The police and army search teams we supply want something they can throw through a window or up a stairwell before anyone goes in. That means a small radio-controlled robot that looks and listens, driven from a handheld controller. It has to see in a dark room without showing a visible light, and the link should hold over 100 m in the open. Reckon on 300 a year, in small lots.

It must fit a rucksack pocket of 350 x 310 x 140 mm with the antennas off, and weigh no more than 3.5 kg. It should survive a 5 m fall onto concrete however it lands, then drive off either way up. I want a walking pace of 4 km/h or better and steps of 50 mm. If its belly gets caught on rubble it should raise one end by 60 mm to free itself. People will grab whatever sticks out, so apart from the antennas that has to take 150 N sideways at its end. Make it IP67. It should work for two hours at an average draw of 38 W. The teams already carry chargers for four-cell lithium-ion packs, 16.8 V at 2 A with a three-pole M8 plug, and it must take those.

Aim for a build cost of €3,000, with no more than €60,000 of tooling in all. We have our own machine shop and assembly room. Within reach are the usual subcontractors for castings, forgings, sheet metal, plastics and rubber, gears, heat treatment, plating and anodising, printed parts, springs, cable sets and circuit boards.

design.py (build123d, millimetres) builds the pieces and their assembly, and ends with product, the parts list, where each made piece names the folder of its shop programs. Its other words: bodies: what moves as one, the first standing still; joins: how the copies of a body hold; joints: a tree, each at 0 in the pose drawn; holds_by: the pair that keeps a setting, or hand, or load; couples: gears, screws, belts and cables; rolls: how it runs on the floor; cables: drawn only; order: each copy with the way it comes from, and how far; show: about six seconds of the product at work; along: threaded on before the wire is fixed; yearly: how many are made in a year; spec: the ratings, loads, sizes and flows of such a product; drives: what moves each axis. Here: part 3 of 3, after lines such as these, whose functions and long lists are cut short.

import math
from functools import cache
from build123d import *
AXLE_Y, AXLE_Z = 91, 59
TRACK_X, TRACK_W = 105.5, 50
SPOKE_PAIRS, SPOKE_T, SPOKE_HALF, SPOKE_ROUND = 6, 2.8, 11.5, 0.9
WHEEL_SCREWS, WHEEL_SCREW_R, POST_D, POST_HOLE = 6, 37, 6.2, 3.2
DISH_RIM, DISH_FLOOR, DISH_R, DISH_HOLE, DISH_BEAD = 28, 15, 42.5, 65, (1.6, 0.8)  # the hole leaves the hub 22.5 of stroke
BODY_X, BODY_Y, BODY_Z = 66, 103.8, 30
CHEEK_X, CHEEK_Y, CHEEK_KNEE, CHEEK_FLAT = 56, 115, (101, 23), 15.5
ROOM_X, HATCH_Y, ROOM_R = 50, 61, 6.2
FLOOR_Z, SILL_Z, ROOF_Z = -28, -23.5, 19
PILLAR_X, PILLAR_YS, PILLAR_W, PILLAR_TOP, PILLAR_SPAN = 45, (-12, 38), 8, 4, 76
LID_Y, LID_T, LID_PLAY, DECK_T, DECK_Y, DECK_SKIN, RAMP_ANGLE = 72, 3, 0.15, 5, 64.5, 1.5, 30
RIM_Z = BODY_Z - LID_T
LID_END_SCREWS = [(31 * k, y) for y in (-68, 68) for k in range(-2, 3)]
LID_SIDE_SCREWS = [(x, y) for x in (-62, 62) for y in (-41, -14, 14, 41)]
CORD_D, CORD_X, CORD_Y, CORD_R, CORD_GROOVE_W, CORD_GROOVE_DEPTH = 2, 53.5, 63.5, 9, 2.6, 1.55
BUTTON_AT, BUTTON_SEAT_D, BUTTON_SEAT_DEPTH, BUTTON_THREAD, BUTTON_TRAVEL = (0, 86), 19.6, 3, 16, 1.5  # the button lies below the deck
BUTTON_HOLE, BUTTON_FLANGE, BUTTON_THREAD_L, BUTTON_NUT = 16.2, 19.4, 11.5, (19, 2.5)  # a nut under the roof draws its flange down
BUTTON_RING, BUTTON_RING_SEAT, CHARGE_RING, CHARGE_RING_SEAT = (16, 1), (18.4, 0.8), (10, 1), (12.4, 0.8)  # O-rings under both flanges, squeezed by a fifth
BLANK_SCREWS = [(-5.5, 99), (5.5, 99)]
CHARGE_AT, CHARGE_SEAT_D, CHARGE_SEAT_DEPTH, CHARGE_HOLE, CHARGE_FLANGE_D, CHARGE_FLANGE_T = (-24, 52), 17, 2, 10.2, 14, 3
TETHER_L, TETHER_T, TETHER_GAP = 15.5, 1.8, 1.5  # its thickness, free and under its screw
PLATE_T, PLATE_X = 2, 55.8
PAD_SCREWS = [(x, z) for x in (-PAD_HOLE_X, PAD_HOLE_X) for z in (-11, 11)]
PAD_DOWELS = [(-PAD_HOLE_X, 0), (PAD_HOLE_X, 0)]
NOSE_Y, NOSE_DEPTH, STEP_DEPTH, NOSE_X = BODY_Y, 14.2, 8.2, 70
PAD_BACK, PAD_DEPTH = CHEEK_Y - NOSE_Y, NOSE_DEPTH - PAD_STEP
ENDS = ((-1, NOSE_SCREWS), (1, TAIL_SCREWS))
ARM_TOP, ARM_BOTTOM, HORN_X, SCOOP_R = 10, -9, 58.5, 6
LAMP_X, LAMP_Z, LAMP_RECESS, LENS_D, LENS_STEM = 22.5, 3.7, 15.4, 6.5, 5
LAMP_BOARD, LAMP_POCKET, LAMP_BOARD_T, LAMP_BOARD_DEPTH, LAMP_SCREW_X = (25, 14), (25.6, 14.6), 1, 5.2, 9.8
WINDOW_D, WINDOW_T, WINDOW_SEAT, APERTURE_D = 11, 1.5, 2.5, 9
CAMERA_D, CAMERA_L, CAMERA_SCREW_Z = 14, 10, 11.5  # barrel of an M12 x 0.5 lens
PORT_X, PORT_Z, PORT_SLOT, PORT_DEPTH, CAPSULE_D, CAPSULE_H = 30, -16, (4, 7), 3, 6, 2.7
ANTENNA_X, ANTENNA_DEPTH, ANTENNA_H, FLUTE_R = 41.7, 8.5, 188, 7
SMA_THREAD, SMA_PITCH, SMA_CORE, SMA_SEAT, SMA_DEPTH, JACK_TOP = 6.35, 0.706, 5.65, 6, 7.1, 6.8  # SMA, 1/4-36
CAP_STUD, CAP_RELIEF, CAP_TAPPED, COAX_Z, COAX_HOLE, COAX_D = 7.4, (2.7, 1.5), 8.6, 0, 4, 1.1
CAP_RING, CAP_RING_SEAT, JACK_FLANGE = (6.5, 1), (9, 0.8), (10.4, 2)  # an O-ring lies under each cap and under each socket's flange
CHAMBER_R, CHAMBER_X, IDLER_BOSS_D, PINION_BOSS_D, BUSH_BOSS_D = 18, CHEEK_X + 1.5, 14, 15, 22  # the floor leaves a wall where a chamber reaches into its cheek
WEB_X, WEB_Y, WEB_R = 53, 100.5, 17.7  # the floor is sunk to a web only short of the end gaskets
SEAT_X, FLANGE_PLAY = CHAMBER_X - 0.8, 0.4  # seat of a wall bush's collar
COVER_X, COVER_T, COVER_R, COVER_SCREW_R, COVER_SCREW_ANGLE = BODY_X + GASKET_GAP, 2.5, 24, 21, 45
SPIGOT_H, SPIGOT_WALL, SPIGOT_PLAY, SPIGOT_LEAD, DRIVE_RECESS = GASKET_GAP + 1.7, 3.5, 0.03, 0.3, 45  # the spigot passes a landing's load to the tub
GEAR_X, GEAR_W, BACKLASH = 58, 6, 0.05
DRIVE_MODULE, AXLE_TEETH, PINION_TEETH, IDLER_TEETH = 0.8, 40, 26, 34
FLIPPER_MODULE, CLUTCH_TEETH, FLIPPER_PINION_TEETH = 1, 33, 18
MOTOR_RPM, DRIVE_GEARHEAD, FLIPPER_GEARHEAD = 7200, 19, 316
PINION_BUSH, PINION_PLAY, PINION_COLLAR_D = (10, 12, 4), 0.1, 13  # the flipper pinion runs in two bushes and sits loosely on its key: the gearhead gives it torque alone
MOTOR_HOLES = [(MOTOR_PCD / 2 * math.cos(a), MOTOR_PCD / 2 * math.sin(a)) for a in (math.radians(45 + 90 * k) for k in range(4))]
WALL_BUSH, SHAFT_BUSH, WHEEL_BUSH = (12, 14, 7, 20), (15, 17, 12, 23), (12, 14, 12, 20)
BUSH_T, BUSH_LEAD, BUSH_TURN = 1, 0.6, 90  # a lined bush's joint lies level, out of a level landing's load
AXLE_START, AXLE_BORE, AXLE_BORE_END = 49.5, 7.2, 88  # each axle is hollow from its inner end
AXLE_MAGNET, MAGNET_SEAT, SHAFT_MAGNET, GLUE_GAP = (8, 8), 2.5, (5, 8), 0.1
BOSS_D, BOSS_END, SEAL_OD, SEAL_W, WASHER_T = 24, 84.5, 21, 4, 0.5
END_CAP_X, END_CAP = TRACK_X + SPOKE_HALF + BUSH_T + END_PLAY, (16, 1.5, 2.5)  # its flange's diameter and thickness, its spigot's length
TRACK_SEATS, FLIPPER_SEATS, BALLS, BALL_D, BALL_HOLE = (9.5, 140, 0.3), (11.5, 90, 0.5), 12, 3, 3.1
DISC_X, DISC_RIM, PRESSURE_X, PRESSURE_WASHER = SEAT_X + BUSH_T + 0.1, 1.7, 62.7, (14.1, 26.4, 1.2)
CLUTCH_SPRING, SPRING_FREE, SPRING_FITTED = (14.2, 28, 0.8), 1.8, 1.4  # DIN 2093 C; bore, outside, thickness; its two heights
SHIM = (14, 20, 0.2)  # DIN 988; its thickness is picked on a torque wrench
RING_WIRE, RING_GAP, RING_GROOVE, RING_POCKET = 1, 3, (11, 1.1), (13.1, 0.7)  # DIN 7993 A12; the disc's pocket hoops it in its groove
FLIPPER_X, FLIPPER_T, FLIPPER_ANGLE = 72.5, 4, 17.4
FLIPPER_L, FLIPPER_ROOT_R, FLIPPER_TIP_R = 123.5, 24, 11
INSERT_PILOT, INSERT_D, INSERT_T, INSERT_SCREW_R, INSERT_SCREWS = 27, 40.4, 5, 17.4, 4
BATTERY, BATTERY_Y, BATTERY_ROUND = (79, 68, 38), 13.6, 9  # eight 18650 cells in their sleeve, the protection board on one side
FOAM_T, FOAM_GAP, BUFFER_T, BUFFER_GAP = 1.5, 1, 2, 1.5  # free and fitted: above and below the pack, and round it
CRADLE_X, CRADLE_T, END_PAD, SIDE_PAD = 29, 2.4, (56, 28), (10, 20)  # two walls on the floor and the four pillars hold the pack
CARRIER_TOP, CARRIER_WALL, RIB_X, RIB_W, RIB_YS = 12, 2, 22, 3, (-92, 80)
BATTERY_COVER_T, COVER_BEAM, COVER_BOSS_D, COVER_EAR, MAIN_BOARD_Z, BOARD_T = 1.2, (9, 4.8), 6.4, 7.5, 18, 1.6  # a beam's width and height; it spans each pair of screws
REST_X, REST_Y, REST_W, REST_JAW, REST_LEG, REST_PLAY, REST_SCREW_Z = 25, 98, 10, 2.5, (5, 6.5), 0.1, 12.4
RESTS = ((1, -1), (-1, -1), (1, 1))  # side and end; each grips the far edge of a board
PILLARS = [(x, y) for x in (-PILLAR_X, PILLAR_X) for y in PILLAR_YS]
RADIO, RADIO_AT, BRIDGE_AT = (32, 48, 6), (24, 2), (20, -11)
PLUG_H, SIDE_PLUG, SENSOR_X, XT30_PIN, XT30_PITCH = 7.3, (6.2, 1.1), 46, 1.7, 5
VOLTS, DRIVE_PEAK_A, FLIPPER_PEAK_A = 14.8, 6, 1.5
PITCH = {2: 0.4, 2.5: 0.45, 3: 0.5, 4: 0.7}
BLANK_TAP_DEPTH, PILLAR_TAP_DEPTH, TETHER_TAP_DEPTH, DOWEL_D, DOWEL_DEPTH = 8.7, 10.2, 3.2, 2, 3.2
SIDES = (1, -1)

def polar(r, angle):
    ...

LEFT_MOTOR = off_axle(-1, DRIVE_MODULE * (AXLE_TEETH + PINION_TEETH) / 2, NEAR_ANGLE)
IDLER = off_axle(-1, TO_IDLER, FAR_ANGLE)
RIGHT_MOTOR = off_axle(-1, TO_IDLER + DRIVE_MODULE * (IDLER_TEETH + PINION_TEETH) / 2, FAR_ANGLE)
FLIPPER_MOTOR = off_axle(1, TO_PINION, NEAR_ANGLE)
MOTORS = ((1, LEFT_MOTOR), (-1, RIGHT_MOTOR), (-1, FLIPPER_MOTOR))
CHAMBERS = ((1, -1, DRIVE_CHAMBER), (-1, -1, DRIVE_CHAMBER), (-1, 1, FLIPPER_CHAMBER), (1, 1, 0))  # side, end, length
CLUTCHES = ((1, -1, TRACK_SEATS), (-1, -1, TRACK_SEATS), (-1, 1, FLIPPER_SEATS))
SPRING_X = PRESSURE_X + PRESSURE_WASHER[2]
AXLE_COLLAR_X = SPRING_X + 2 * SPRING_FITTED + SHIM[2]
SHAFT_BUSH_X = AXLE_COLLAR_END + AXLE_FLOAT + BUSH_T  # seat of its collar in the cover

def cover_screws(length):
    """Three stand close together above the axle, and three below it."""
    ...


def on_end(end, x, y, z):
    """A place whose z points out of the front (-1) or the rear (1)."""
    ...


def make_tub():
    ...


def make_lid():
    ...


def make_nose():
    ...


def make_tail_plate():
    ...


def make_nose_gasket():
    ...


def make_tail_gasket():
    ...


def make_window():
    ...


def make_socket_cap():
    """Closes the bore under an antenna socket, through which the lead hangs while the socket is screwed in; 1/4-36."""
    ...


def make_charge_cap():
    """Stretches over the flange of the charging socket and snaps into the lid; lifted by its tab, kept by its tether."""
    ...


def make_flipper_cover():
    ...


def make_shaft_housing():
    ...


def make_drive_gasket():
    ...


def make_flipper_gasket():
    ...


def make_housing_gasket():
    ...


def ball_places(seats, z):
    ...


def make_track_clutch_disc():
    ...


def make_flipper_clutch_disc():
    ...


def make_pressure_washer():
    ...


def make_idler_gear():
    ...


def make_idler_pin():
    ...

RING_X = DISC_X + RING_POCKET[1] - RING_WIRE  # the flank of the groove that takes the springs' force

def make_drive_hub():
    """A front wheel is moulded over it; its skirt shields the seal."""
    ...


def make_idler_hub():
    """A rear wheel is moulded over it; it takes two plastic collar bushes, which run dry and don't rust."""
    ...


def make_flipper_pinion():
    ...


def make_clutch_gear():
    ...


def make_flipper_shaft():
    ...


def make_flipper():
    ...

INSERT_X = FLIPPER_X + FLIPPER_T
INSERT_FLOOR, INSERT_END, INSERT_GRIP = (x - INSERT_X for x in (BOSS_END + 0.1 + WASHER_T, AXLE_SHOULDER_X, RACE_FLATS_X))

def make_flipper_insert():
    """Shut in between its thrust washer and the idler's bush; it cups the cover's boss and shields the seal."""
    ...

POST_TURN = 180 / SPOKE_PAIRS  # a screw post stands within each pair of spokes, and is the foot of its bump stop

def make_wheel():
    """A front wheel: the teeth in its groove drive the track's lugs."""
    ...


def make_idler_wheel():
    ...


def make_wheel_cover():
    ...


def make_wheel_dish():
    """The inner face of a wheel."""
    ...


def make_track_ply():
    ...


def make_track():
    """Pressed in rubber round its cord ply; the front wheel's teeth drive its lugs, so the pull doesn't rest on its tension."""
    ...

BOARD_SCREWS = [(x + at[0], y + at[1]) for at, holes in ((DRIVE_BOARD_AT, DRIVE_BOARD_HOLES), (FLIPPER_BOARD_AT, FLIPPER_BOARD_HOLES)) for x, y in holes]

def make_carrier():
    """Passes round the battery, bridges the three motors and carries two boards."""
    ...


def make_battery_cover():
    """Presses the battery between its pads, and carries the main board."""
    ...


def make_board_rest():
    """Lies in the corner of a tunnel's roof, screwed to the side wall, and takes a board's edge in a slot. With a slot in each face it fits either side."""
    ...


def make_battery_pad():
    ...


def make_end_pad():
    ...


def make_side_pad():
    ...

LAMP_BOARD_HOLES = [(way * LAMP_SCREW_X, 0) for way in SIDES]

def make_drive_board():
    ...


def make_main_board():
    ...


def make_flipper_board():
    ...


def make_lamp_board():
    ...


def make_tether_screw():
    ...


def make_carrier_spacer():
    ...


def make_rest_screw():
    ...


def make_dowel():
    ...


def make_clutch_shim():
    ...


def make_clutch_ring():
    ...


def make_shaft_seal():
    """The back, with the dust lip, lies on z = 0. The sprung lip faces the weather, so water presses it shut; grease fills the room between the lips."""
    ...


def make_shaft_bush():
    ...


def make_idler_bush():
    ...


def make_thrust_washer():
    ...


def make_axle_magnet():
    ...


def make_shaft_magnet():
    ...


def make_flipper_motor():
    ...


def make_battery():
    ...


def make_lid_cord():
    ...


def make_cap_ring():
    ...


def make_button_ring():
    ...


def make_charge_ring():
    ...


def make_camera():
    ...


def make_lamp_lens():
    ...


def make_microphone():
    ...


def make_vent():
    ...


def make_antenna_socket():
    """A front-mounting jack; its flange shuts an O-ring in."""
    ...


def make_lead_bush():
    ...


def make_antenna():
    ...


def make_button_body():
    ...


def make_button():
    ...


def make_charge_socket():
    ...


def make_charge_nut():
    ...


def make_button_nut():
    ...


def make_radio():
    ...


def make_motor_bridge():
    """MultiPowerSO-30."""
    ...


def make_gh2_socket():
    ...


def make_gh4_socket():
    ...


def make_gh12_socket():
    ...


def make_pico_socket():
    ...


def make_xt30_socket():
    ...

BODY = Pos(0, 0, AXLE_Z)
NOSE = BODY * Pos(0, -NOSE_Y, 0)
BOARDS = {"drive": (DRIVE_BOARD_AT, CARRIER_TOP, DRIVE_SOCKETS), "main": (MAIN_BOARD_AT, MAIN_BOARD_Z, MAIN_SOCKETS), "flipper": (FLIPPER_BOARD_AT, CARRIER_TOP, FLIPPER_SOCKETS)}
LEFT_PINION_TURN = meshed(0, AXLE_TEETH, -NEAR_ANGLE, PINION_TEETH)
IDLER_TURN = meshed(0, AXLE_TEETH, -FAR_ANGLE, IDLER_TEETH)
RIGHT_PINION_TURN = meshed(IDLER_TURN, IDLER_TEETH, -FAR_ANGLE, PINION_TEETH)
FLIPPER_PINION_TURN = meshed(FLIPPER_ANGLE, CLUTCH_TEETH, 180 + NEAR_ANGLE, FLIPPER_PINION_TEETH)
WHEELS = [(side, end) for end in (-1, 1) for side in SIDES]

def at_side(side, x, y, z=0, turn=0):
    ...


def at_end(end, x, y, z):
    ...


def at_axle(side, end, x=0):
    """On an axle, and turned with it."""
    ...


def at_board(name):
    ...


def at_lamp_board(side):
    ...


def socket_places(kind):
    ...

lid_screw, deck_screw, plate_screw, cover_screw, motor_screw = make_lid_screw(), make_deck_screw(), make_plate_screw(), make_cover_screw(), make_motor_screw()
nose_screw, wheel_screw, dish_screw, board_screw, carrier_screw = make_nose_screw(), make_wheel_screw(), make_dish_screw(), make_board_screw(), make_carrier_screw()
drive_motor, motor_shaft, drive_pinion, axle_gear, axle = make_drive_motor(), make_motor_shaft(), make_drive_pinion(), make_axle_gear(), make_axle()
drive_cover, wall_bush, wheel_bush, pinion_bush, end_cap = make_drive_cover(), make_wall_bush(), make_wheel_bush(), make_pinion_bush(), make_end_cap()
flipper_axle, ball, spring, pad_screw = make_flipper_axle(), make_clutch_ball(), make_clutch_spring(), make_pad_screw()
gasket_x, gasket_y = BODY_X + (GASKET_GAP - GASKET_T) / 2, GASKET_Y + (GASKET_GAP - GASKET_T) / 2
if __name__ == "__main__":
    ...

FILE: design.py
    foam_z, battery_z = FLOOR_Z + (FOAM_GAP - FOAM_T) / 2, FLOOR_Z + FOAM_GAP + BATTERY[2] / 2
    buffer = (BUFFER_GAP - BUFFER_T) / 2
    charge = BODY * Pos(*CHARGE_AT, RIM_Z + DECK_T - CHARGE_SEAT_DEPTH)
    button = BODY * Pos(*BUTTON_AT, BODY_Z - BUTTON_SEAT_DEPTH)
    assembly = Compound(children=[
        BODY * make_tub(),  # Tub-1
        BODY * Pos(0, 0, RIM_Z) * make_lid(),  # Lid-1
        BODY * Pos(0, 0, RIM_Z - CORD_GROOVE_DEPTH + CORD_D / 2) * make_lid_cord(),  # Lid cord-1
        *[BODY * Pos(x, y, BODY_Z) * lid_screw for x, y in LID_END_SCREWS],  # Lid screw
        *[BODY * Pos(x, y, RIM_Z + DECK_T) * deck_screw for x, y in LID_SIDE_SCREWS],  # Deck screw
        charge * make_charge_socket(),  # Charge socket-1
        charge * Pos(0, 0, -CHARGE_RING_SEAT[1] / 2) * make_charge_ring(),  # Charge ring-1
        BODY * Pos(*CHARGE_AT, RIM_Z) * make_charge_nut(),  # Charge nut-1
        charge * make_charge_cap(),  # Charge cap-1
        charge * Pos(TETHER_L, 0, CHARGE_SEAT_DEPTH + TETHER_GAP) * make_tether_screw(),  # Tether screw-1
        button * make_button_body(),  # Button body-1
        button * make_button(),  # Button-1
        button * Pos(0, 0, -BUTTON_RING_SEAT[1] / 2) * make_button_ring(),  # Button ring-1
        BODY * Pos(*BUTTON_AT, ROOF_Z) * make_button_nut(),  # Button nut-1
        NOSE * make_nose(),  # Nose-1
        at_end(-1, 0, gasket_y, 0) * make_nose_gasket(),  # Nose gasket-1
        at_end(1, 0, BODY_Y, 0) * make_tail_plate(),  # Tail plate-1
        at_end(1, 0, gasket_y, 0) * Rot(0, 0, 180) * make_tail_gasket(),  # Tail gasket-1
        *[at_end(end, x, BODY_Y + PLATE_T, z) * plate_screw for end, screws in ENDS for x, z in screws],  # Plate screw
        *[at_end(-1, x, CHEEK_Y - DOWEL_DEPTH, z) * make_dowel() for x, z in PAD_DOWELS],  # Dowel
        at_end(-1, 0, NOSE_Y + NOSE_DEPTH - WINDOW_SEAT, 0) * make_window(),  # Window-1
        at_end(-1, 0, NOSE_Y, 0) * make_camera(),  # Camera-1
        *[at_end(-1, side * LAMP_X, NOSE_Y + STEP_DEPTH, way * LAMP_Z) * make_lamp_lens() for side in SIDES for way in SIDES],  # Lamp lens
        *[at_lamp_board(side) * make_lamp_board() for side in SIDES],  # Lamp board
        *[at_lamp_board(side) * Pos(x, y, LAMP_BOARD_T) * nose_screw for side in SIDES for x, y in LAMP_BOARD_HOLES],  # Nose screw
        *[at_end(1, 0, 1 - NOSE_Y, way * CAMERA_SCREW_Z) * nose_screw for way in SIDES],  # Nose screw
        at_end(-1, PORT_X, NOSE_Y, PORT_Z) * make_microphone(),  # Microphone-1
        at_end(-1, -PORT_X, NOSE_Y + CAPSULE_H - 0.5, PORT_Z) * make_vent(),  # Vent-1
        *[NOSE * Pos(side * ANTENNA_X, -ANTENNA_DEPTH, ARM_TOP) * make_antenna_socket() for side in SIDES],  # Antenna socket
        *[NOSE * Pos(side * ANTENNA_X, -ANTENNA_DEPTH, ARM_TOP) * make_antenna() for side in SIDES],  # Antenna
        *[at_end(-1, side * ANTENNA_X, NOSE_Y, COAX_Z) * make_lead_bush() for side in SIDES],  # Lead bush
        *[NOSE * Pos(side * ANTENNA_X, -ANTENNA_DEPTH, ARM_BOTTOM) * make_socket_cap() for side in SIDES],  # Socket cap
        *[NOSE * Pos(side * ANTENNA_X, -ANTENNA_DEPTH, ARM_BOTTOM + CAP_RING_SEAT[1] / 2) * make_cap_ring() for side in SIDES],  # Cap ring
        *[NOSE * Pos(side * ANTENNA_X, -ANTENNA_DEPTH, ARM_TOP - CAP_RING_SEAT[1] / 2) * make_cap_ring() for side in SIDES],  # Cap ring
        *[at_side(side, ROOM_X, *at) * drive_motor for side, at in MOTORS[:2]],  # Drive motor
        at_side(1, ROOM_X, *LEFT_MOTOR, LEFT_PINION_TURN) * motor_shaft,  # Drive motor shaft-1
        at_side(-1, ROOM_X, *RIGHT_MOTOR, RIGHT_PINION_TURN) * motor_shaft,  # Drive motor shaft-2
        at_side(-1, ROOM_X, *FLIPPER_MOTOR) * make_flipper_motor(),  # Flipper motor-1
        at_side(-1, ROOM_X, *FLIPPER_MOTOR, FLIPPER_PINION_TURN) * motor_shaft,  # Flipper motor shaft-1
        *[at_side(side, WEB_X, *at) * Pos(x, y) * motor_screw for side, at in MOTORS for x, y in MOTOR_HOLES],  # Motor screw
        at_side(1, GEAR_X, *LEFT_MOTOR, LEFT_PINION_TURN) * drive_pinion,  # Drive pinion-1
        at_side(-1, GEAR_X, *RIGHT_MOTOR, RIGHT_PINION_TURN) * drive_pinion,  # Drive pinion-2
        at_side(-1, GEAR_X, *IDLER, IDLER_TURN) * make_idler_gear(),  # Idler gear-1
        at_side(-1, GEAR_X, *IDLER) * make_idler_bush(),  # Idler bush-1
        at_side(-1, CHAMBER_X, *IDLER) * make_idler_pin(),  # Idler pin-1
        *[at_axle(side, -1) * axle for side in SIDES],  # Axle
        *[at_side(side, GEAR_X, -AXLE_Y) * axle_gear for side in SIDES],  # Axle gear
        *[at_axle(side, -1, DISC_X) * make_track_clutch_disc() for side in SIDES],  # Track clutch disc
        *[at_axle(side, -1, AXLE_START + MAGNET_SEAT - AXLE_MAGNET[1]) * make_axle_magnet() for side in SIDES],  # Axle magnet
        *[at_side(side, gasket_x, -AXLE_Y) * make_drive_gasket() for side in SIDES],  # Drive gasket
        *[at_side(side, COVER_X, -AXLE_Y) * drive_cover for side in SIDES],  # Drive cover
        at_side(-1, GEAR_X, *FLIPPER_MOTOR, FLIPPER_PINION_TURN) * make_flipper_pinion(),  # Flipper pinion-1
        *[at_side(-1, x, *FLIPPER_MOTOR) * pinion_bush for x in (CHAMBER_X - PINION_BUSH[2], COVER_X - SPIGOT_H)],  # Pinion bush
        *[at_axle(side, 1) * flipper_axle for side in SIDES],  # Flipper axle
        at_axle(-1, 1, GEAR_X) * make_clutch_gear(),  # Clutch gear-1
        at_axle(-1, 1, DISC_X) * make_flipper_clutch_disc(),  # Flipper clutch disc-1
        at_axle(1, 1) * make_flipper_shaft(),  # Flipper shaft-1
        at_axle(1, 1) * on_end(1, 0, -SHAFT_MAGNET[1] / 2, SENSOR_X) * make_shaft_magnet(),  # Shaft magnet-1
        *[at_axle(side, end) * Pos(place) * ball for side, end, seats in CLUTCHES for place in ball_places(seats, PRESSURE_X - BALL_D / 2)],  # Clutch ball
        *[at_axle(side, end, PRESSURE_X) * make_pressure_washer() for side, end, _ in CLUTCHES],  # Pressure washer
        *[at_axle(side, end, SPRING_X + SPRING_FITTED) * Rot(turn, 0, 0) * spring for side, end, _ in CLUTCHES for turn in (180, 0)],  # Clutch spring
        *[at_axle(side, end, AXLE_COLLAR_X - SHIM[2]) * make_clutch_shim() for side, end, _ in CLUTCHES],  # Clutch shim
        *[at_axle(side, end, RING_X + RING_WIRE / 2) * make_clutch_ring() for side, end, _ in CLUTCHES],  # Clutch ring
        at_side(-1, gasket_x, AXLE_Y, turn=180) * make_flipper_gasket(),  # Flipper gasket-1
        at_side(-1, COVER_X, AXLE_Y, turn=180) * make_flipper_cover(),  # Flipper cover-1
        at_side(1, gasket_x, AXLE_Y) * make_housing_gasket(),  # Housing gasket-1
        at_side(1, COVER_X, AXLE_Y) * make_shaft_housing(),  # Shaft housing-1
        *[at_side(side, SEAT_X, end * AXLE_Y, turn=BUSH_TURN) * wall_bush for side, end in WHEELS],  # Wall bush
        *[at_side(side, SHAFT_BUSH_X, end * AXLE_Y, turn=BUSH_TURN) * Rot(180, 0, 0) * make_shaft_bush() for side, end in WHEELS],  # Shaft bush
        *[at_side(side, BOSS_END - SEAL_W, end * AXLE_Y) * make_shaft_seal() for side, end in WHEELS],  # Shaft seal
        *[at_side(side, COVER_X + COVER_T, end * (AXLE_Y - u), v) * cover_screw for side, end, length in CHAMBERS for u, v in cover_screws(length)],  # Cover screw
        *[at_end(-1, x, NOSE_Y + PAD_DEPTH, z) * pad_screw for x, z in PAD_SCREWS],  # Pad screw
        *[BODY * Pos(x, y, BODY_Z) * pad_screw for x, y in BLANK_SCREWS],  # Pad screw
        *[at_side(side, INSERT_X + INSERT_FLOOR - WASHER_T, AXLE_Y) * make_thrust_washer() for side in SIDES],  # Thrust washer

        *[at_side(side, FLIPPER_X, AXLE_Y, turn=FLIPPER_ANGLE) * make_flipper() for side in SIDES],  # Flipper
        *[at_side(side, INSERT_X, AXLE_Y, turn=FLIPPER_ANGLE) * make_flipper_insert() for side in SIDES],  # Flipper insert
        *[at_side(side, FLIPPER_X, AXLE_Y, turn=FLIPPER_ANGLE) * Rot(180, 0, 0) * place * lid_screw for side in SIDES for place in PolarLocations(INSERT_SCREW_R, INSERT_SCREWS, 45)],  # Flipper screw
        *[at_side(side, TRACK_X, -AXLE_Y, turn=90) * make_wheel() for side in SIDES],  # Wheel
        *[at_side(side, TRACK_X, AXLE_Y, turn=90) * make_idler_wheel() for side in SIDES],  # Idler wheel
        *[at_side(side, TRACK_X, end * AXLE_Y, turn=90) * make_wheel_cover() for side, end in WHEELS],  # Wheel cover
        *[at_side(side, TRACK_X, end * AXLE_Y, turn=90) * make_wheel_dish() for side, end in WHEELS],  # Wheel dish
        *[at_side(side, TRACK_X - DISH_FLOOR, end * AXLE_Y, turn=90) * place * Rot(180, 0, 0) * dish_screw for side, end in WHEELS for place in PolarLocations(WHEEL_SCREW_R, WHEEL_SCREWS, POST_TURN)],  # Dish screw
        *[at_side(side, TRACK_X, -AXLE_Y, turn=90) * make_drive_hub() for side in SIDES],  # Drive hub
        *[at_side(side, TRACK_X, AXLE_Y, turn=90) * make_idler_hub() for side in SIDES],  # Idler hub
        *[at_side(side, TRACK_X, AXLE_Y) * Rot(turn, 0, 0) * Pos(0, 0, SPOKE_HALF) * wheel_bush for side in SIDES for turn in (180, 0)],  # Wheel bush
        *[at_side(side, END_CAP_X, end * AXLE_Y) * end_cap for side, end in WHEELS],  # End cap
        *[at_side(side, END_CAP_X + END_CAP[1], end * AXLE_Y) * wheel_screw for side, end in WHEELS],  # Wheel screw
        *[at_side(1, side * TRACK_X, 0) * make_track() for side in SIDES],  # Track
        *[at_side(1, side * TRACK_X, 0) * make_track_ply() for side in SIDES],  # Track ply
        BODY * Pos(0, 0, PILLAR_TOP) * make_carrier(),  # Carrier-1
        *[BODY * Pos(x, y, PILLAR_TOP) * make_carrier_spacer() for x, y in PILLARS],  # Carrier spacer
        *[BODY * Pos(0, end * REST_Y, 0) * Rot(0, 0, 90 - 90 * side) * make_board_rest() for side, end in RESTS],  # Board rest
        *[at_side(side, WEB_X, end * REST_Y, REST_SCREW_Z) * make_rest_screw() for side, end in RESTS],  # Rest screw
        BODY * Pos(0, BATTERY_Y, FLOOR_Z + FOAM_GAP) * make_battery(),  # Battery-1
        *[BODY * Pos(0, BATTERY_Y, z) * make_battery_pad() for z in (foam_z, foam_z + FOAM_GAP + BATTERY[2])],  # Battery pad
        *[BODY * Pos(0, BATTERY_Y) * on_end(end, 0, BATTERY[1] / 2 + buffer, PILLAR_TOP - END_PAD[1] / 2) * make_end_pad() for end in SIDES],  # End pad
        *[at_side(side, BATTERY[0] / 2 + buffer, y, battery_z) * make_side_pad() for side in SIDES for y in PILLAR_YS],  # Side pad
        BODY * Pos(0, 0, CARRIER_TOP) * make_battery_cover(),  # Battery cover-1
        at_board("drive") * make_drive_board(),  # Drive board-1
        at_board("main") * make_main_board(),  # Main board-1
        at_board("flipper") * make_flipper_board(),  # Flipper board-1
        at_board("main") * Pos(*RADIO_AT, BOARD_T) * make_radio(),  # Radio-1
        *[at_board("drive") * Pos(side * BRIDGE_AT[0], BRIDGE_AT[1], BOARD_T) * make_motor_bridge() for side in SIDES],  # Motor bridge
        *[place * make_gh2_socket() for place in socket_places("GH2")],  # GH2 socket
        *[place * make_gh4_socket() for place in socket_places("GH4")],  # GH4 socket
        *[place * make_gh12_socket() for place in socket_places("GH12")],  # GH12 socket
        *[place * make_pico_socket() for place in socket_places("Pico")],  # Motor socket
        *[place * make_xt30_socket() for place in socket_places("XT30")],  # Battery socket
        *[BODY * Pos(x, y, CARRIER_TOP + BOARD_T) * board_screw for x, y in BOARD_SCREWS],  # Board screw
        *[BODY * Pos(x, y, MAIN_BOARD_Z + BOARD_T) * carrier_screw for x, y in PILLARS],  # Carrier screw
    ])

# ---- The product
def copies(name, *numbers):
    return [f"{name}-{n}" for n in numbers]


def run(name, first, last):
    return copies(name, *range(first, last + 1))


def point(x, y, z):
    return [round(x, 2), round(y, 2), round(z + AXLE_Z, 2)]


def made(name, material, finish, **more):
    return {name: {"folder": name.lower().replace(" ", "_"), "material": material, "finish": finish, **more}}


def unit(name, material, finish, grams, **more):
    return {"bought": name, "material": material, "finish": finish, "grams": grams, **more}


def thread(male, d, pitch, z0, z1, x=0, y=0):
    return {"male": male, "d": d, "pitch": pitch, "from": [x, y, z0], "to": [x, y, z1]}


def put(names, way, travel):
    return {"put": names, "from": list(way), "travel": travel}


def group(name, first, *steps):
    return {"group": name, "steps": [{"put": first}, *steps]}


def hinge(name, y, z, x, moves=None):
    return {"name": name, "type": "hinge", "on": "body", "moves": moves or name, "at": point(x, y, z), "axis": [1, 0, 0]}


def wheel_copies(k):
    wheel = f"Wheel-{k}" if k < 3 else f"Idler wheel-{k - 2}"
    return [wheel, f"Wheel cover-{k}", f"Wheel dish-{k}", *run("Dish screw", WHEEL_SCREWS * (k - 1) + 1, WHEEL_SCREWS * k)]


def clutch_copies(k):
    """In the order in which they go on their axle."""
    gear, disc = (f"Axle gear-{k}", f"Track clutch disc-{k}") if k < 3 else ("Clutch gear-1", "Flipper clutch disc-1")
    return [[f"Clutch shim-{k}"], [f"Clutch spring-{2 * k}"], [f"Clutch spring-{2 * k - 1}"], [f"Pressure washer-{k}"], [gear], run("Clutch ball", BALLS * (k - 1) + 1, BALLS * k), [disc], [f"Clutch ring-{k}"]]


def drive_copies(k):
    return [f"{name}-{k}" for name in ("Axle", "Axle magnet", "Drive hub", "End cap", "Wheel screw")] + sum(clutch_copies(k), []) + wheel_copies(k)


def idler_copies(k):
    return [f"Idler hub-{k}", *run("Wheel bush", 2 * k - 1, 2 * k), *wheel_copies(k + 2)]


def poured(name):
    """Moulded over what is there."""
    return {"put": [name], "in_place": "poured"}


def clutch_steps(k, side):
    """The disc is pressed down on the springs while the ring is snapped in."""
    *stack, ring_copy = clutch_copies(k)
    return [*[put(names, (-side, 0, 0), 22) for names in stack], {"put": ring_copy, "in_place": "opened"}]


def cover_steps(k, side, cover, gasket, screws, *bushes):
    out = (side, 0, 0)
    return [put([gasket], out, 55), group(f"cover {k}", [cover], put([f"Shaft bush-{k}", *bushes], (-side, 0, 0), 18), put([f"Shaft seal-{k}"], out, 8)),
            put([f"@cover {k}"], out, 55), put(screws, out, 12)]


def axle_steps(k, side):
    return [group(f"axle {k}", [f"Axle-{k}"], *clutch_steps(k, side), put([f"Axle magnet-{k}"], (-side, 0, 0), 8)), put([f"@axle {k}"], (side, 0, 0), 30),
            *cover_steps(k, side, f"Drive cover-{k}", f"Drive gasket-{k}", run("Cover screw", 10 * k - 9, 10 * k))]


def running_gear_steps(k, side):
    """Both wheels are laid in the slack track and go on with it."""
    out, back = (side, 0, 0), (-side, 0, 0)
    covers = lambda n: [put([f"End cap-{n}"], out, 14), put([f"Wheel cover-{n}"], out, 25), put([f"Wheel dish-{n}"], back, 16), put(wheel_copies(n)[3:], back, 42)]
    return [put([f"Thrust washer-{k}"], out, 40),
            group(f"flipper {k}", [f"Flipper insert-{k}"], put([f"Flipper-{k}"], back, 6), put(run("Flipper screw", 4 * k - 3, 4 * k), back, 10)), put([f"@flipper {k}"], out, 47),
            group(f"drive wheel {k}", [f"Drive hub-{k}"], poured(f"Wheel-{k}"), *covers(k)),
            group(f"idler {k}", [f"Idler hub-{k}"], poured(f"Idler wheel-{k}"), put([f"Wheel bush-{2 * k - 1}"], back, 25), put([f"Wheel bush-{2 * k}"], out, 25), *covers(k + 2)),
            group(f"track {k}", [f"Track ply-{k}"], poured(f"Track-{k}")),
            group(f"running gear {k}", [f"@drive wheel {k}", f"@idler {k}"], {"put": [f"@track {k}"], "in_place": "opened"}),
            put([f"@running gear {k}"], out, 45), put(copies("Wheel screw", k, k + 2), out, 30)]


def plug(name, socket):
    """Where a lead leaves a top-entry plug."""
    at, z, sockets = BOARDS[name]
    return at[0] + sockets[socket][1], at[1] + sockets[socket][2] + 0.35, z + BOARD_T + PLUG_H


def side_plug(name, socket, across):
    """Where a lead leaves a side-entry plug, so far from its middle."""
    at, z, sockets = BOARDS[name]
    _, x, y, turn = sockets[socket]
    return tuple((Pos(at[0] + x, at[1] + y, z + BOARD_T) * Rot(0, 0, turn) * Pos(across, -SIDE_PLUG[0], SIDE_PLUG[1])).position)


def cable(d, colour, *stations):
    """Each station: x, y, z and the way that the cable runs there."""
    return {"d": d, "finish": f"{colour} plastic", "through": [["body", point(*s[:3]), list(s[3])] for s in stations]}


def pair(d, apart, *stations, colours=("red", "black")):
    """Two leads, each shifted to its side of the way."""
    return [cable(d, colour, *[(*(Vector(s[:3]) + Vector(apart) * side), s[3]) for s in stations]) for side, colour in zip(SIDES, colours)]


X, Y, Z, MX, MY, MZ = (1, 0, 0), (0, 1, 0), (0, 0, 1), (-1, 0, 0), (0, -1, 0), (0, 0, -1)
ALUMINIUM, STAINLESS, HARD_STAINLESS, GEAR_STEEL = "aluminium 7075-T6", "stainless steel 303", "stainless steel 420", "case-hardening steel 16MnCr5"
ANODISED, GREY, BLACK_STEEL = "#414143 anodised aluminium", "#48484a plastic", "blackened steel"
DRIVE_MOTOR = "planetary gear motor 26 mm, 14.8 V, 27 W, 19:1, 380 rpm, 0.7 N m, 6 A peak, keyed shaft"
FLIPPER_GEARMOTOR = "planetary gear motor 26 mm, 14.8 V, 12 W, 316:1, 23 rpm, 3.2 N m rated, gearhead 6.2 N m peak, 1.5 A peak, keyed shaft"
BUTTON = "sealed push button 16 mm, low, momentary, 4 N, IP67, 36 V 2 A"
LINED_BUSHES = {"Wall bush": (WALL_BUSH, 3.35), "Shaft bush": (SHAFT_BUSH, 5.94)}
CHARGE_SOCKET = "sealed charging socket for an M8 plug, 3 poles, 60 V 3 A, with its nut"
MOTOR_THREADS = [thread(False, 2.5, PITCH[2.5], 0, -5.5, round(x, 3), round(y, 3)) for x, y in MOTOR_HOLES]
SPUR_RATIO, FLIPPER_RATIO = AXLE_TEETH / PINION_TEETH, CLUTCH_TEETH / FLIPPER_PINION_TEETH
TRACK_SPEED = round(6 * MOTOR_RPM / DRIVE_GEARHEAD / SPUR_RATIO)  # degrees a second: 5 km/h at the belt
FLIPPER_SPEED = round(6 * MOTOR_RPM / FLIPPER_GEARHEAD / FLIPPER_RATIO)
SOCKETS_ON = {"Drive board-1": ["Battery socket-1", "Motor socket-1", "Motor socket-2", "GH12 socket-1", "GH2 socket-1", "GH2 socket-2", "Motor bridge-1", "Motor bridge-2"],
              "Main board-1": ["GH12 socket-2", "GH12 socket-3", "GH4 socket-1", "Motor socket-3", "Radio-1"],
              "Flipper board-1": ["GH12 socket-4", "GH4 socket-2", "GH2 socket-3"], "Lamp board-1": ["GH2 socket-4"], "Lamp board-2": ["GH2 socket-5"]}

product = {
    "name": "Throwable tracked reconnaissance robot",
    "yearly": 300,
    "pieces": {
        **made("Tub", ALUMINIUM, ANODISED), **made("Lid", ALUMINIUM, ANODISED), **made("Tail plate", ALUMINIUM, ANODISED),
        **made("Nose", ALUMINIUM, ANODISED, threads=[thread(False, SMA_THREAD, SMA_PITCH, ARM_BOTTOM + CAP_RING_SEAT[1], ARM_BOTTOM + CAP_TAPPED, side * ANTENNA_X, -ANTENNA_DEPTH) for side in SIDES]),
        **made("Socket cap", ALUMINIUM, ANODISED, threads=[thread(True, SMA_THREAD, SMA_PITCH, CAP_RELIEF[1], CAP_STUD)]),
        **made("Window", "acrylic", "#d8202c plastic"), **made("Charge cap", "silicone", "#38383a rubber"),
        **made("Drive cover", ALUMINIUM, ANODISED), **made("Flipper cover", ALUMINIUM, ANODISED), **made("Shaft housing", ALUMINIUM, ANODISED),
        **{k: v for name in ("Nose", "Tail", "Drive", "Flipper", "Housing") for k, v in made(f"{name} gasket", "silicone", "black rubber").items()},
        **made("Axle", HARD_STAINLESS, "stainless steel"), **made("Axle gear", GEAR_STEEL, "steel"), **made("Drive pinion", GEAR_STEEL, "steel"),
        **made("Idler gear", GEAR_STEEL, "steel"), **made("Idler pin", STAINLESS, "stainless steel"), **made("Drive hub", ALUMINIUM, ANODISED),
        **made("Flipper pinion", GEAR_STEEL, "steel"), **made("Clutch gear", GEAR_STEEL, "steel"), **made("Pressure washer", GEAR_STEEL, "steel"),
        **made("Track clutch disc", GEAR_STEEL, "steel"), **made("Flipper clutch disc", GEAR_STEEL, "steel"),
        **made("Flipper axle", HARD_STAINLESS, "stainless steel"), **made("Idler hub", ALUMINIUM, ANODISED), **made("End cap", STAINLESS, "stainless steel"),
        **made("Flipper shaft", ALUMINIUM, ANODISED), **made("Flipper", ALUMINIUM, ANODISED), **made("Flipper insert", ALUMINIUM, ANODISED),
        **made("Wheel", "TPU", "#303032 plastic"), **made("Idler wheel", "TPU", "#303032 plastic"), **made("Wheel cover", "PA6", GREY), **made("Wheel dish", "PA6", "#303032 plastic"),
        **made("Track", "rubber NR", "#565658 rubber"), **made("Carrier", "PA12", "light grey plastic"), **made("Board rest", "PA12", "light grey plastic"),
        **made("Battery cover", ALUMINIUM, ANODISED),
        **{k: v for name in ("Battery", "End", "Side") for k, v in made(f"{name} pad", "foam", "dark grey foam").items()},
        **{k: v for name in ("Drive", "Main", "Flipper", "Lamp") for k, v in made(f"{name} board", "FR4", "green plastic").items()},
        # Every machine screw goes in with medium thread lock; gears and clutches are packed with lithium grease
        "Lid screw": {"bought": "ISO10642 M3x8", "finish": BLACK_STEEL}, "Flipper screw": {"bought": "ISO10642 M3x8", "finish": BLACK_STEEL},
        "Deck screw": {"bought": "ISO10642 M3x10", "finish": BLACK_STEEL}, "Plate screw": {"bought": "ISO10642 M2.5x8", "finish": BLACK_STEEL},
        "Cover screw": {"bought": "ISO7380 M3x10", "finish": BLACK_STEEL},  # class 12.9, tightened to 1 N m
        "Pad screw": {"bought": "ISO7380 M2.5x8", "finish": BLACK_STEEL}, "Motor screw": {"bought": "ISO4762 M2.5x8"}, "Rest screw": {"bought": "TAPPING 2.2x9.5"},
        "Carrier screw": {"bought": "ISO4762 M3x25"}, "Nose screw": {"bought": "ISO4762 M2x4"}, "Dowel": {"bought": "ISO2338 2x5", "finish": BLACK_STEEL},
        "Dish screw": {"bought": "TAPPING 2.9x38", "finish": BLACK_STEEL}, "Board screw": {"bought": "TAPPING 2.2x6.5"},
        "Wheel screw": {"bought": "ISO4762 M4x12", "finish": BLACK_STEEL}, "Tether screw": {"bought": "ISO7380 M2.5x4", "finish": BLACK_STEEL},
        "Track ply": unit("endless stretch ply 48 x 0.4, rubberised polyester, 60 N at 1% stretch", "polyester fabric", "#565658 rubber", 15),
        "Clutch ball": {"bought": "BALL 3"},
        "Clutch spring": unit(f"disc spring DIN 2093 C, 28 x 14.2 x 0.8, free height {SPRING_FREE}, 801 N", "spring steel 51CrV4", "phosphated, dark grey", 2.87),
        "Clutch shim": unit("shim ring 14 x 20 x 0.2, steel, DIN 988", "steel", "bright steel", 0.25),
        "Clutch ring": unit("round wire snap ring DIN 7993 A12, on a shaft 12, wire 1", "spring steel", "steel, oiled", 0.21, flexible=True),
        "Carrier spacer": unit("aluminium round spacer M3 x 8, plain, outside 6", "aluminium", "plain aluminium", 0.44),
        "Shaft seal": unit("rotary shaft seal 15 x 21 x 4, type AS, nbr, stainless spring", "rubber", "black rubber", 1.6),
        "Wheel bush": unit("flanged plain bush {} x {} x {}, flange {}, plastic".format(*WHEEL_BUSH), "filled pa6 with solid lubricant", "dark grey plastic", 0.94),
        **{name: unit("flanged composite bush {} x {} x {}, flange {}".format(*size), "mild steel strip with sintered bronze and PTFE lining", "tin-plated steel", grams)
           for name, (size, grams) in LINED_BUSHES.items()},
        "Idler bush": unit("sintered bronze bush 6 x 9 x 6", "sintered bronze SINT-A50, oil-soaked", "bronze", 1.4),
        "Pinion bush": unit("sintered bronze bush 10 x 12 x 4", "sintered bronze SINT-A50, oil-soaked", "bronze", 0.9),
        "Thrust washer": unit("ptfe washer 15.2 x 24 x 0.5", "PTFE", "white plastic", 0.3),
        "Axle magnet": unit("rod magnet 8 x 8, magnetised across, neodymium", "neodymium magnet", "nickel", 3),
        "Shaft magnet": unit("rod magnet 5 x 8, neodymium", "neodymium magnet", "nickel", 1.2),
        "Drive motor": unit(DRIVE_MOTOR, "steel", "steel", 170, threads=MOTOR_THREADS), "Drive motor shaft": unit(DRIVE_MOTOR, "steel C45", "steel", 5),
        "Flipper motor": unit(FLIPPER_GEARMOTOR, "steel", "steel", 165, threads=MOTOR_THREADS), "Flipper motor shaft": unit(FLIPPER_GEARMOTOR, "steel C45", "steel", 5),
        "Battery": unit("lithium-ion battery pack 4S2P 18650, 14.8 V 5.6 Ah 20 A, with protection board and thermistor", "cells in shrink sleeve", "blue plastic", 385),
        "Lid cord": unit("O-ring 142 x 2, silicone", "silicone", "black rubber", 1.7),
        "Cap ring": unit("O-ring 6.5 x 1, nbr", "rubber", "black rubber", 0.02),
        "Button ring": unit("O-ring 16 x 1, nbr", "rubber", "black rubber", 0.05), "Charge ring": unit("O-ring 10 x 1, nbr", "rubber", "black rubber", 0.03),
        "Button nut": unit("lock nut for a 16 mm push button, M16 x 1, 19 across flats", "brass", "nickel", 2.62, threads=[thread(False, BUTTON_THREAD, 1, 0, -BUTTON_NUT[1])]),
        "Camera": unit("board camera 720 x 576, M12 lens, 90 degrees, sensitive to infrared, microphone input, 5 V 0.6 W", "plastic and glass", "black plastic", 7),
        "Lamp lens": unit("domed lamp lens 6.5 mm, blue polycarbonate", "PC", "#3f6fc8 plastic", 0.2),
        "Microphone": unit("electret microphone capsule 6 x 2.7, waterproof, -42 dB", "aluminium", "aluminium", 0.2),
        "Vent": unit("pressure vent 6 mm, membrane on a self-adhesive polyester ring, IP67", "PET", "white plastic", 0.02),
        "Antenna socket": unit("sealed SMA jack 1/4-36, front-mounting, flanged, with U.FL lead", "brass", BLACK_STEEL, 3.6,
                               threads=[thread(True, SMA_THREAD, SMA_PITCH, -CAP_RING_SEAT[1], -SMA_SEAT), thread(True, SMA_THREAD, SMA_PITCH, JACK_FLANGE[1], JACK_TOP)]),
        "Lead bush": unit("slit cable bush for a 4 mm hole, bore 1, silicone", "silicone", "black rubber", 0.09),
        "Antenna": unit("whip antenna 188 mm, sheathed spring wire, SMA plug", "spring steel and TPU", "#262628 plastic", 8, threads=[thread(False, SMA_THREAD, SMA_PITCH, JACK_FLANGE[1], JACK_TOP)]),
        "Button body": unit(BUTTON, "stainless steel 304", "#6a6a6c steel", 9, threads=[thread(True, BUTTON_THREAD, 1, 0, -BUTTON_THREAD_L)]), "Button": unit(BUTTON, "stainless steel 304", "#6a6a6c steel", 2),
        "Charge socket": unit(CHARGE_SOCKET, "brass, nickel plated", "nickel", 6.1, threads=[thread(True, 10, 0.75, 0, -12)]),
        "Charge nut": unit(CHARGE_SOCKET, "brass, nickel plated", "nickel", 1, threads=[thread(False, 10, 0.75, 0, -2.5)]),
        "Radio": unit("video and control radio module, two U.FL ports, 5 V 3 W", "FR4 and tinplate", "tin", 14),
        **{f"GH{n} socket": unit(f"JST GH connector, {n} pins, top entry, with latched plug, 1 A a pin", "PA9T", "ivory plastic", round(0.15 + 0.05 * n, 2)) for n in (2, 4, 12)},
        "Motor bridge": unit("motor driver VNH5019A-E, full bridge, 24 V, 12 A, 30 A peak", "epoxy", "black plastic", 2),
        "Motor socket": unit("Molex Pico-Lock 2.0 connector, 2 pins, with latched plug, 6.5 A", "PA9T", "black plastic", 0.3),
        "Battery socket": unit("XT30PW connector with keyed plug, 15 A, 30 A peak", "PA6", "yellow plastic", 2.5),
    },
    "bodies": {
        "body": ["Tub-1"],
        "left drive": drive_copies(1), "right drive": drive_copies(2),
        "left idler": idler_copies(1), "right idler": idler_copies(2),
        "flippers": ["Flipper shaft-1", "Shaft magnet-1", *sum(clutch_copies(3), []), *run("Flipper screw", 1, 8), *run("End cap", 3, 4), *run("Wheel screw", 3, 4),
                     *[f"{name}-{k}" for name in ("Flipper axle", "Flipper", "Flipper insert", "Thrust washer") for k in (1, 2)]],
        "left pinion": ["Drive motor shaft-1", "Drive pinion-1"], "right pinion": ["Drive motor shaft-2", "Drive pinion-2"],
        "idler gear": ["Idler gear-1", "Idler bush-1"], "flipper pinion": ["Flipper motor shaft-1", "Flipper pinion-1"], "button": ["Button-1"],
    },
    # Bushes, seals and dowels are sold oversize; these press fits are drawn at their nominal size
    "joins": [
        *[[f"{a}-{k}", b.format(k), how] for k in (1, 2) for a, b, how in (
            ("Axle magnet", "Axle-{}", "glue"), ("Drive pinion", "Drive motor shaft-{}", "glue"),
            ("Dowel", "Tub-1", "press"), ("Lead bush", "Nose-1", "press"), ("Battery pad", "Battery-1", "glue"), ("End pad", "Battery-1", "glue"),
            ("Track", "Track ply-{}", "overmould"), ("Wheel", "Drive hub-{}", "overmould"), ("Idler wheel", "Idler hub-{}", "overmould"))],
        *[[bush, "Tub-1", "press"] for bush in (*run("Wall bush", 1, 4), "Pinion bush-1")],
        *[[f"{name}-{k}", cover, "press"] for name in ("Shaft bush", "Shaft seal") for k, cover in enumerate(("Drive cover-1", "Drive cover-2", "Shaft housing-1", "Flipper cover-1"), 1)],
        *[[f"Wheel bush-{n}", f"Idler hub-{(n + 1) // 2}", "press"] for n in range(1, 5)],
        *[[f"Side pad-{n}", "Battery-1", "glue"] for n in range(1, 5)],
        *[[f"Lamp lens-{n}", "Nose-1", "glue"] for n in range(1, 5)],
        *[[socket, name, "solder"] for name, sockets in SOCKETS_ON.items() for socket in sockets],
        ["Idler pin-1", "Tub-1", "press"], ["Idler bush-1", "Idler gear-1", "press"], ["Pinion bush-2", "Flipper cover-1", "press"],
        ["Shaft magnet-1", "Flipper shaft-1", "glue"], ["Window-1", "Nose-1", "glue"], ["Microphone-1", "Nose-1", "glue"], ["Vent-1", "Nose-1", "glue"], ["Charge cap-1", "Lid-1", "snap"],
    ],
    "joints": [
        hinge("left drive", -AXLE_Y, 0, TRACK_X), hinge("right drive", -AXLE_Y, 0, -TRACK_X), hinge("left idler", AXLE_Y, 0, TRACK_X), hinge("right idler", AXLE_Y, 0, -TRACK_X),
        hinge("flippers", AXLE_Y, 0, 0), hinge("left pinion", *LEFT_MOTOR, ROOM_X), hinge("right pinion", *RIGHT_MOTOR, -ROOM_X), hinge("idler gear", *IDLER, -GEAR_X),
        hinge("flipper pinion", *FLIPPER_MOTOR, -ROOM_X),
        {"name": "power button", "type": "slide", "on": "body", "moves": "button", "at": point(*BUTTON_AT, BODY_Z), "axis": [0, 0, -1], "range": [0, BUTTON_TRAVEL], "holds_by": ["Button-1", "Button body-1"]},
    ],
    "couples": [
        {"follows": "left pinion", "drive": "left drive", "ratio": -SPUR_RATIO, "between": ["Drive pinion-1", "Axle gear-1"]},
        {"follows": "idler gear", "drive": "right drive", "ratio": -AXLE_TEETH / IDLER_TEETH, "between": ["Idler gear-1", "Axle gear-2"]},
        {"follows": "right pinion", "drive": "idler gear", "ratio": -IDLER_TEETH / PINION_TEETH, "between": ["Drive pinion-2", "Idler gear-1"]},
        {"follows": "flipper pinion", "drive": "flippers", "ratio": -FLIPPER_RATIO, "between": ["Flipper pinion-1", "Clutch gear-1"]},
        {"follows": "left idler", "drive": "left drive", "between": ["Idler wheel-1", "Wheel-1"], "belt": "Track-1"},
        {"follows": "right idler", "drive": "right drive", "between": ["Idler wheel-2", "Wheel-2"], "belt": "Track-2"},
    ],
    # The bridges brake by shorting the windings. The friction of their 579:1 gearing holds the flippers' own weight; under the robot's, their motor holds them.
    "drives": [
        {"joint": "left drive", "by": ["Drive motor-1", "Drive motor shaft-1"], "rated": 1, "peak": 2.5, "speed": TRACK_SPEED},
        {"joint": "right drive", "by": ["Drive motor-2", "Drive motor shaft-2"], "rated": 1, "peak": 2.5, "speed": TRACK_SPEED},
        {"joint": "flippers", "by": ["Flipper motor-1", "Flipper motor shaft-1"], "rated": 5, "peak": 8, "speed": FLIPPER_SPEED},
    ],
    # The wheels run on their tracks, and the tracks on the floor
    "rolls": {"along": [0, -1, 0], "wheels": [["left drive", "Wheel-1"], ["right drive", "Wheel-2"]]},
    # Rails
    #   battery, 14.8 V 5.6 Ah: XT30 to the drive board, 15 A fuse, then the main MOSFET; it cuts every drive
    #   switched 14.8 V: two bridges at 6 A peak; the lamps behind a 0.5 A fuse; main and flipper boards, 1.8 A at most, behind a 2 A fuse before the drive link
    #   5 V 2 A, converter on the main board: radio and camera.  3.3 V, a regulator on each of the three boards: controllers and sensors
    #   charge, 16.8 V 2 A: M8 socket, main board, drive link, diode, fuse, battery
    # Loads and inputs
    #   track motors: a VNH5019 each on the drive board, motor leads.  Flipper motor: DRV8871 on the flipper board, flipper motor lead
    #   axle and shaft magnets: a TLV493D above each, on the boards' ears.  Gyros and accelerometers: MPU-6050 on the drive board
    #   infrared lamps: MOSFET on the drive board, lamp leads.  Camera and microphone: camera lead to the main board.  Antennas: coaxial leads to the radio
    #   power button, momentary: button lead, flipper link, main board. Held for 1 s, it has the controller latch the main MOSFET on; held for 2 s, off. A landing's jolt does neither
    #   0.5 s after the radio link is lost, all three drives are held at rest on their angle sensors. While the main controller restarts,
    #   ENABLE falls and resets the drive controller; pull-ups on INA and INB then short the windings. The bridges' EN pins stay high: switched on, it never coasts
    # Camera lead, from pin 1: red 5 V, black ground, yellow video, white audio. Lamp leads: red on pin 1, the supply
    "cables": [
        *[cable(2, colour, (-BATTERY[0] / 2, 8 + k, -6, MX), (-45.5, 8 + k, 1, Z), (-44.5 - k / 2, 8 + k, 18, Z), (-44 - k / 2, 0, 25, MY), (-44 - k / 2, -14, 25, MY), (-44 - k / 2, -22, 23, (0, -0.7, -0.7)), (-44 - k / 2, -30, 16.2, MY),
                 (-31, -37.5 - k, 16.2, X))
          for k, colour in ((0, "black"), (5, "red"))],
        *[cable(1.5, colour, (-31, LEFT_MOTOR[0] - 8 * way, LEFT_MOTOR[1], MX), (-43 - way, -59 - 2 * way, 6, Z), (-37.5, -55 - way, 14.7, X)) for way, colour in ((1, "red"), (-1, "black"))],
        *[cable(1.5, colour, (31, RIGHT_MOTOR[0] - 8 * way, RIGHT_MOTOR[1], X), (43 + way, -40 - 2 * way, 6, Z), (37.5, -40 - way, 14.7, MX)) for way, colour in ((1, "red"), (-1, "black"))],
        # The flipper motor has two leads a pole, each to a contact of its own
        *[cable(0.9, colour, (31, FLIPPER_MOTOR[0] + 8 * way, FLIPPER_MOTOR[1] + k - way, X), (41 - k, 63 + way, 8, Z), (41 - k, 59.5, 16.3, (0, -0.6, 0.8)), (32, 55, 27.5 - k, MX),
                (plug("flipper", "motor")[0] + 1.25 * k, *plug("flipper", "motor")[1:], MZ)) for way, colour in ((1, "red"), (-1, "black")) for k in (way / 2, 3 * way / 2)],
        cable(1, "grey", (*plug("drive", "link"), Z), (6, -26, 28, Y), (-3, -14, 29.6, Y), (*plug("main", "drive"), MZ)),
        cable(1, "grey", (*plug("main", "flipper"), Z), (-3.5, 38, 29.6, Y), (5, 49, 27, Y), (*plug("flipper", "link"), MZ)),
        *[lead for apart, colours in ((1.8, ("white", "red")), (0.6, ("yellow", "black"))) for lead in pair(
            0.8, (apart, 0, 0), (0, -NOSE_Y + 3, 9, Z), (0, -94, 17.5, Y), (0, -62, 17.5, Y), (-16, -40, 26, Y), (-25, -15, 29.6, Y), (*plug("main", "camera"), MZ), colours=colours)],
        *[lead for side, lamp in ((1, "left lamp"), (-1, "right lamp")) for lead in pair(
            0.8, (-0.6, 0, 0), (side * LAMP_X, -NOSE_Y - LAMP_BOARD_DEPTH + LAMP_BOARD_T + PLUG_H, 0, Y), (side * LAMP_X, -97.3, 4, Z), (side * LAMP_X, -97.3, 13, Z), (side * LAMP_X, -92, 17.5, Y),
            (side * 12, -62, 17.5, Y), (side * 11, -57.5, 22, Z), (*plug("drive", lamp), MZ))],
        *pair(0.7, (0.4, 0, 0.4), (PORT_X, -NOSE_Y, PORT_Z, Y), (25, -99.5, -15, MX), (9, -100.5, -6, MX)),
        cable(COAX_D, "black", (ANTENNA_X, -NOSE_Y - ANTENNA_DEPTH, ARM_TOP - SMA_SEAT - 1, MZ), (ANTENNA_X, -108, COAX_Z, Y), (ANTENNA_X, -102, COAX_Z, Y), (36, -92, 1, Y), (37, -81, 10, Z),
              (39, -75, 17, Y), (39, -62, 17.5, Y), (36, -30, 21.5, Y), (35, -8.8, 22, Y)),
        cable(COAX_D, "black", (-ANTENNA_X, -NOSE_Y - ANTENNA_DEPTH, ARM_TOP - SMA_SEAT - 1, MZ), (-ANTENNA_X, -108, COAX_Z, Y), (-ANTENNA_X, -102, COAX_Z, Y), (-34, -96, -2, (0.7, 0.7, 0)), (-20, -85, -3, X),
              (28, -83, -3, X), (39.5, -81.5, 10, Z), (41, -75, 17, Y), (41, -62, 17.5, Y), (30, -28, 23, Y), (28, -8.8, 22, Y)),
        *pair(0.8, (0.45, 0.45, 0), (6.5, BUTTON_AT[1], 14.6, X), (14, 85, 15.3, X), (24, 76, 17.5, MY), (26, 62, 17.5, MY), (28, 58, 23, (0.5, -0.3, 0.8)), (*plug("flipper", "button"), MZ)),
        *[cable(1, colour, (CHARGE_AT[0] - 1.9, CHARGE_AT[1] - 0.6 * way, 16, MX), (-37 + 0.6 * way, 51 - 0.6 * way, 21, (-0.3, -0.5, 0.8)), (-34 + way, 43, 24.5, (0.6, -0.8, 0)),
                (*side_plug("main", "charge", -way), MY)) for way, colour in ((1, "red"), (-1, "black"))],
    ],
    "order": [
        {"put": ["Tub-1"]}, put(copies("Wall bush", 1, 3), X, 18), put([*copies("Wall bush", 2, 4), "Pinion bush-1"], MX, 20), put(run("Dowel", 1, 2), MY, 8),
        {"put": ["Drive motor-1", "Drive motor shaft-1"], "path": [[-16, 0, 0], [0, -70, 0]]}, put(run("Motor screw", 1, 4), X, 22),
        {"put": ["Drive motor-2", "Drive motor shaft-2"], "path": [[16, 0, 0], [0, 0, 55]]}, put(run("Motor screw", 5, 8), MX, 22),
        {"put": ["Flipper motor-1", "Flipper motor shaft-1"], "path": [[17, 0, 0], [0, 70, 0]]}, put(run("Motor screw", 9, 12), MX, 22),
        {"put": ["Carrier-1"], "path": [[0, 0, 5], [0, -200, 0]]}, put(run("Carrier spacer", 1, 4), Z, 30),
        put(run("Board rest", 1, 2), MY, 25), put(["Board rest-3"], Y, 25), put(copies("Rest screw", 1, 3), X, 25), put(["Rest screw-2"], MX, 25),
        put(["Button ring-1"], Z, 8), put(["Button body-1", "Button-1"], Z, 20), {"put": ["Button nut-1"], "path": [[0, 0, -9], [0, 45, 0]]}, put(run("Pad screw", 5, 6), Z, 12),
        put(["Drive pinion-1"], X, 12), put(["Drive pinion-2", "Flipper pinion-1"], MX, 16),
        group("idler gear", ["Idler gear-1"], put(["Idler bush-1"], MX, 8), put(["Idler pin-1"], MX, 18)), put(["@idler gear"], MX, 20),
        *axle_steps(1, 1), *axle_steps(2, -1),
        group("flipper clutch", ["Flipper axle-2"], *clutch_steps(3, -1)), put(["@flipper clutch"], MX, 25),
        group("flipper shaft", ["Flipper shaft-1"], put(["Shaft magnet-1"], (0, *polar(1, FLIPPER_ANGLE + 90)), 12)), put(["@flipper shaft"], X, 130), put(["Flipper axle-1"], X, 25),
        *cover_steps(4, -1, "Flipper cover-1", "Flipper gasket-1", run("Cover screw", 21, 28), "Pinion bush-2"), *cover_steps(3, 1, "Shaft housing-1", "Housing gasket-1", run("Cover screw", 29, 34)),
        *[group(name[:-2].lower(), [name], put(sockets, Z, 5)) for name, sockets in SOCKETS_ON.items() if not name.startswith("Lamp")],
        {"put": ["@drive board"], "path": [[0, 3, 0], [0, 0, 1], [0, 42, 0], [0, 0, 25]]}, put(run("Board screw", 1, 4), Z, 25),
        {"put": ["@flipper board"], "path": [[0, -3, 0], [0, 0, 1], [0, -42, 0], [0, 0, 25]]}, put(run("Board screw", 5, 6), Z, 25),
        group("battery", ["Battery-1"], put(["Battery pad-1"], MZ, 5), put(["Battery pad-2"], Z, 5), put(["End pad-1"], Y, 5), put(["End pad-2"], MY, 5), put(run("Side pad", 1, 2), X, 5),
              put(run("Side pad", 3, 4), MX, 5)), put(["@battery"], Z, 65), put(["Battery cover-1"], Z, 25),
        put(["@main board"], Z, 20), put(run("Carrier screw", 1, 4), Z, 35),
        *[group(f"lamp {k}", [f"Lamp board-{k}"], put(SOCKETS_ON[f"Lamp board-{k}"], Y, 5)) for k in (1, 2)],
        group("nose", ["Nose-1"], put(["Window-1", *run("Lamp lens", 1, 4)], MY, 10), put(["Microphone-1", "Vent-1"], Y, 6), put(run("Cap ring", 3, 4), Z, 24), put(run("Antenna socket", 1, 2), Z, 30),
              put(run("Cap ring", 1, 2), MZ, 24), put(run("Socket cap", 1, 2), MZ, 30),
              put(run("Lead bush", 1, 2), Y, 6), put(["@lamp 1"], Y, 10), put(["@lamp 2"], Y, 10), put(["Camera-1"], Y, 14), put(run("Nose screw", 1, 6), Y, 14)),
        put(["Nose gasket-1"], MY, 18), put(["@nose"], MY, 25), put(run("Plate screw", 1, 8), MY, 22), put(run("Pad screw", 1, 4), MY, 12),
        put(["Tail gasket-1"], Y, 16), put(["Tail plate-1"], Y, 16), put(run("Plate screw", 9, 14), Y, 12),
        put(["Lid cord-1"], Z, 8), group("lid", ["Lid-1"], put(["Charge ring-1"], Z, 8), put(["Charge socket-1"], Z, 20), put(["Charge nut-1"], MZ, 16)), put(["@lid"], Z, 20),
        put(run("Lid screw", 1, 10) + run("Deck screw", 1, 8), Z, 14), put(["Charge cap-1"], Z, 8), put(["Tether screw-1"], Z, 8),
        *running_gear_steps(1, 1), *running_gear_steps(2, -1), put(run("Antenna", 1, 2), Z, 10),
    ],
    "show": [
        {"move": {"roll": 300}, "seconds": 1.5}, {"move": {"flippers": 72}, "seconds": 1}, {"light": True, "seconds": 0.5},
        {"move": {"flippers": 162, "roll": 550}, "seconds": 1.3}, {"move": {"flippers": -25}, "seconds": 2.6}, {"move": {"flippers": 0, "roll": 0}, "seconds": 1.4},
    ],
    "spec": {"grams": 3500, "volts": VOLTS, "watts": 38, "ip": 67, "run_hours": 2,
             "loads": [{"joint": "flippers", "newton_metres": 8}, *[{"joint": f"{side} drive", "newton_metres": 2.5} for side in ("left", "right")],
                       {"on": "Flipper-1", "newtons": 150, "way": [1, 0, 0], "at": point(FLIPPER_X, AXLE_Y + polar(FLIPPER_L + 8, FLIPPER_ANGLE)[0], polar(FLIPPER_L + 8, FLIPPER_ANGLE)[1])}]},
}
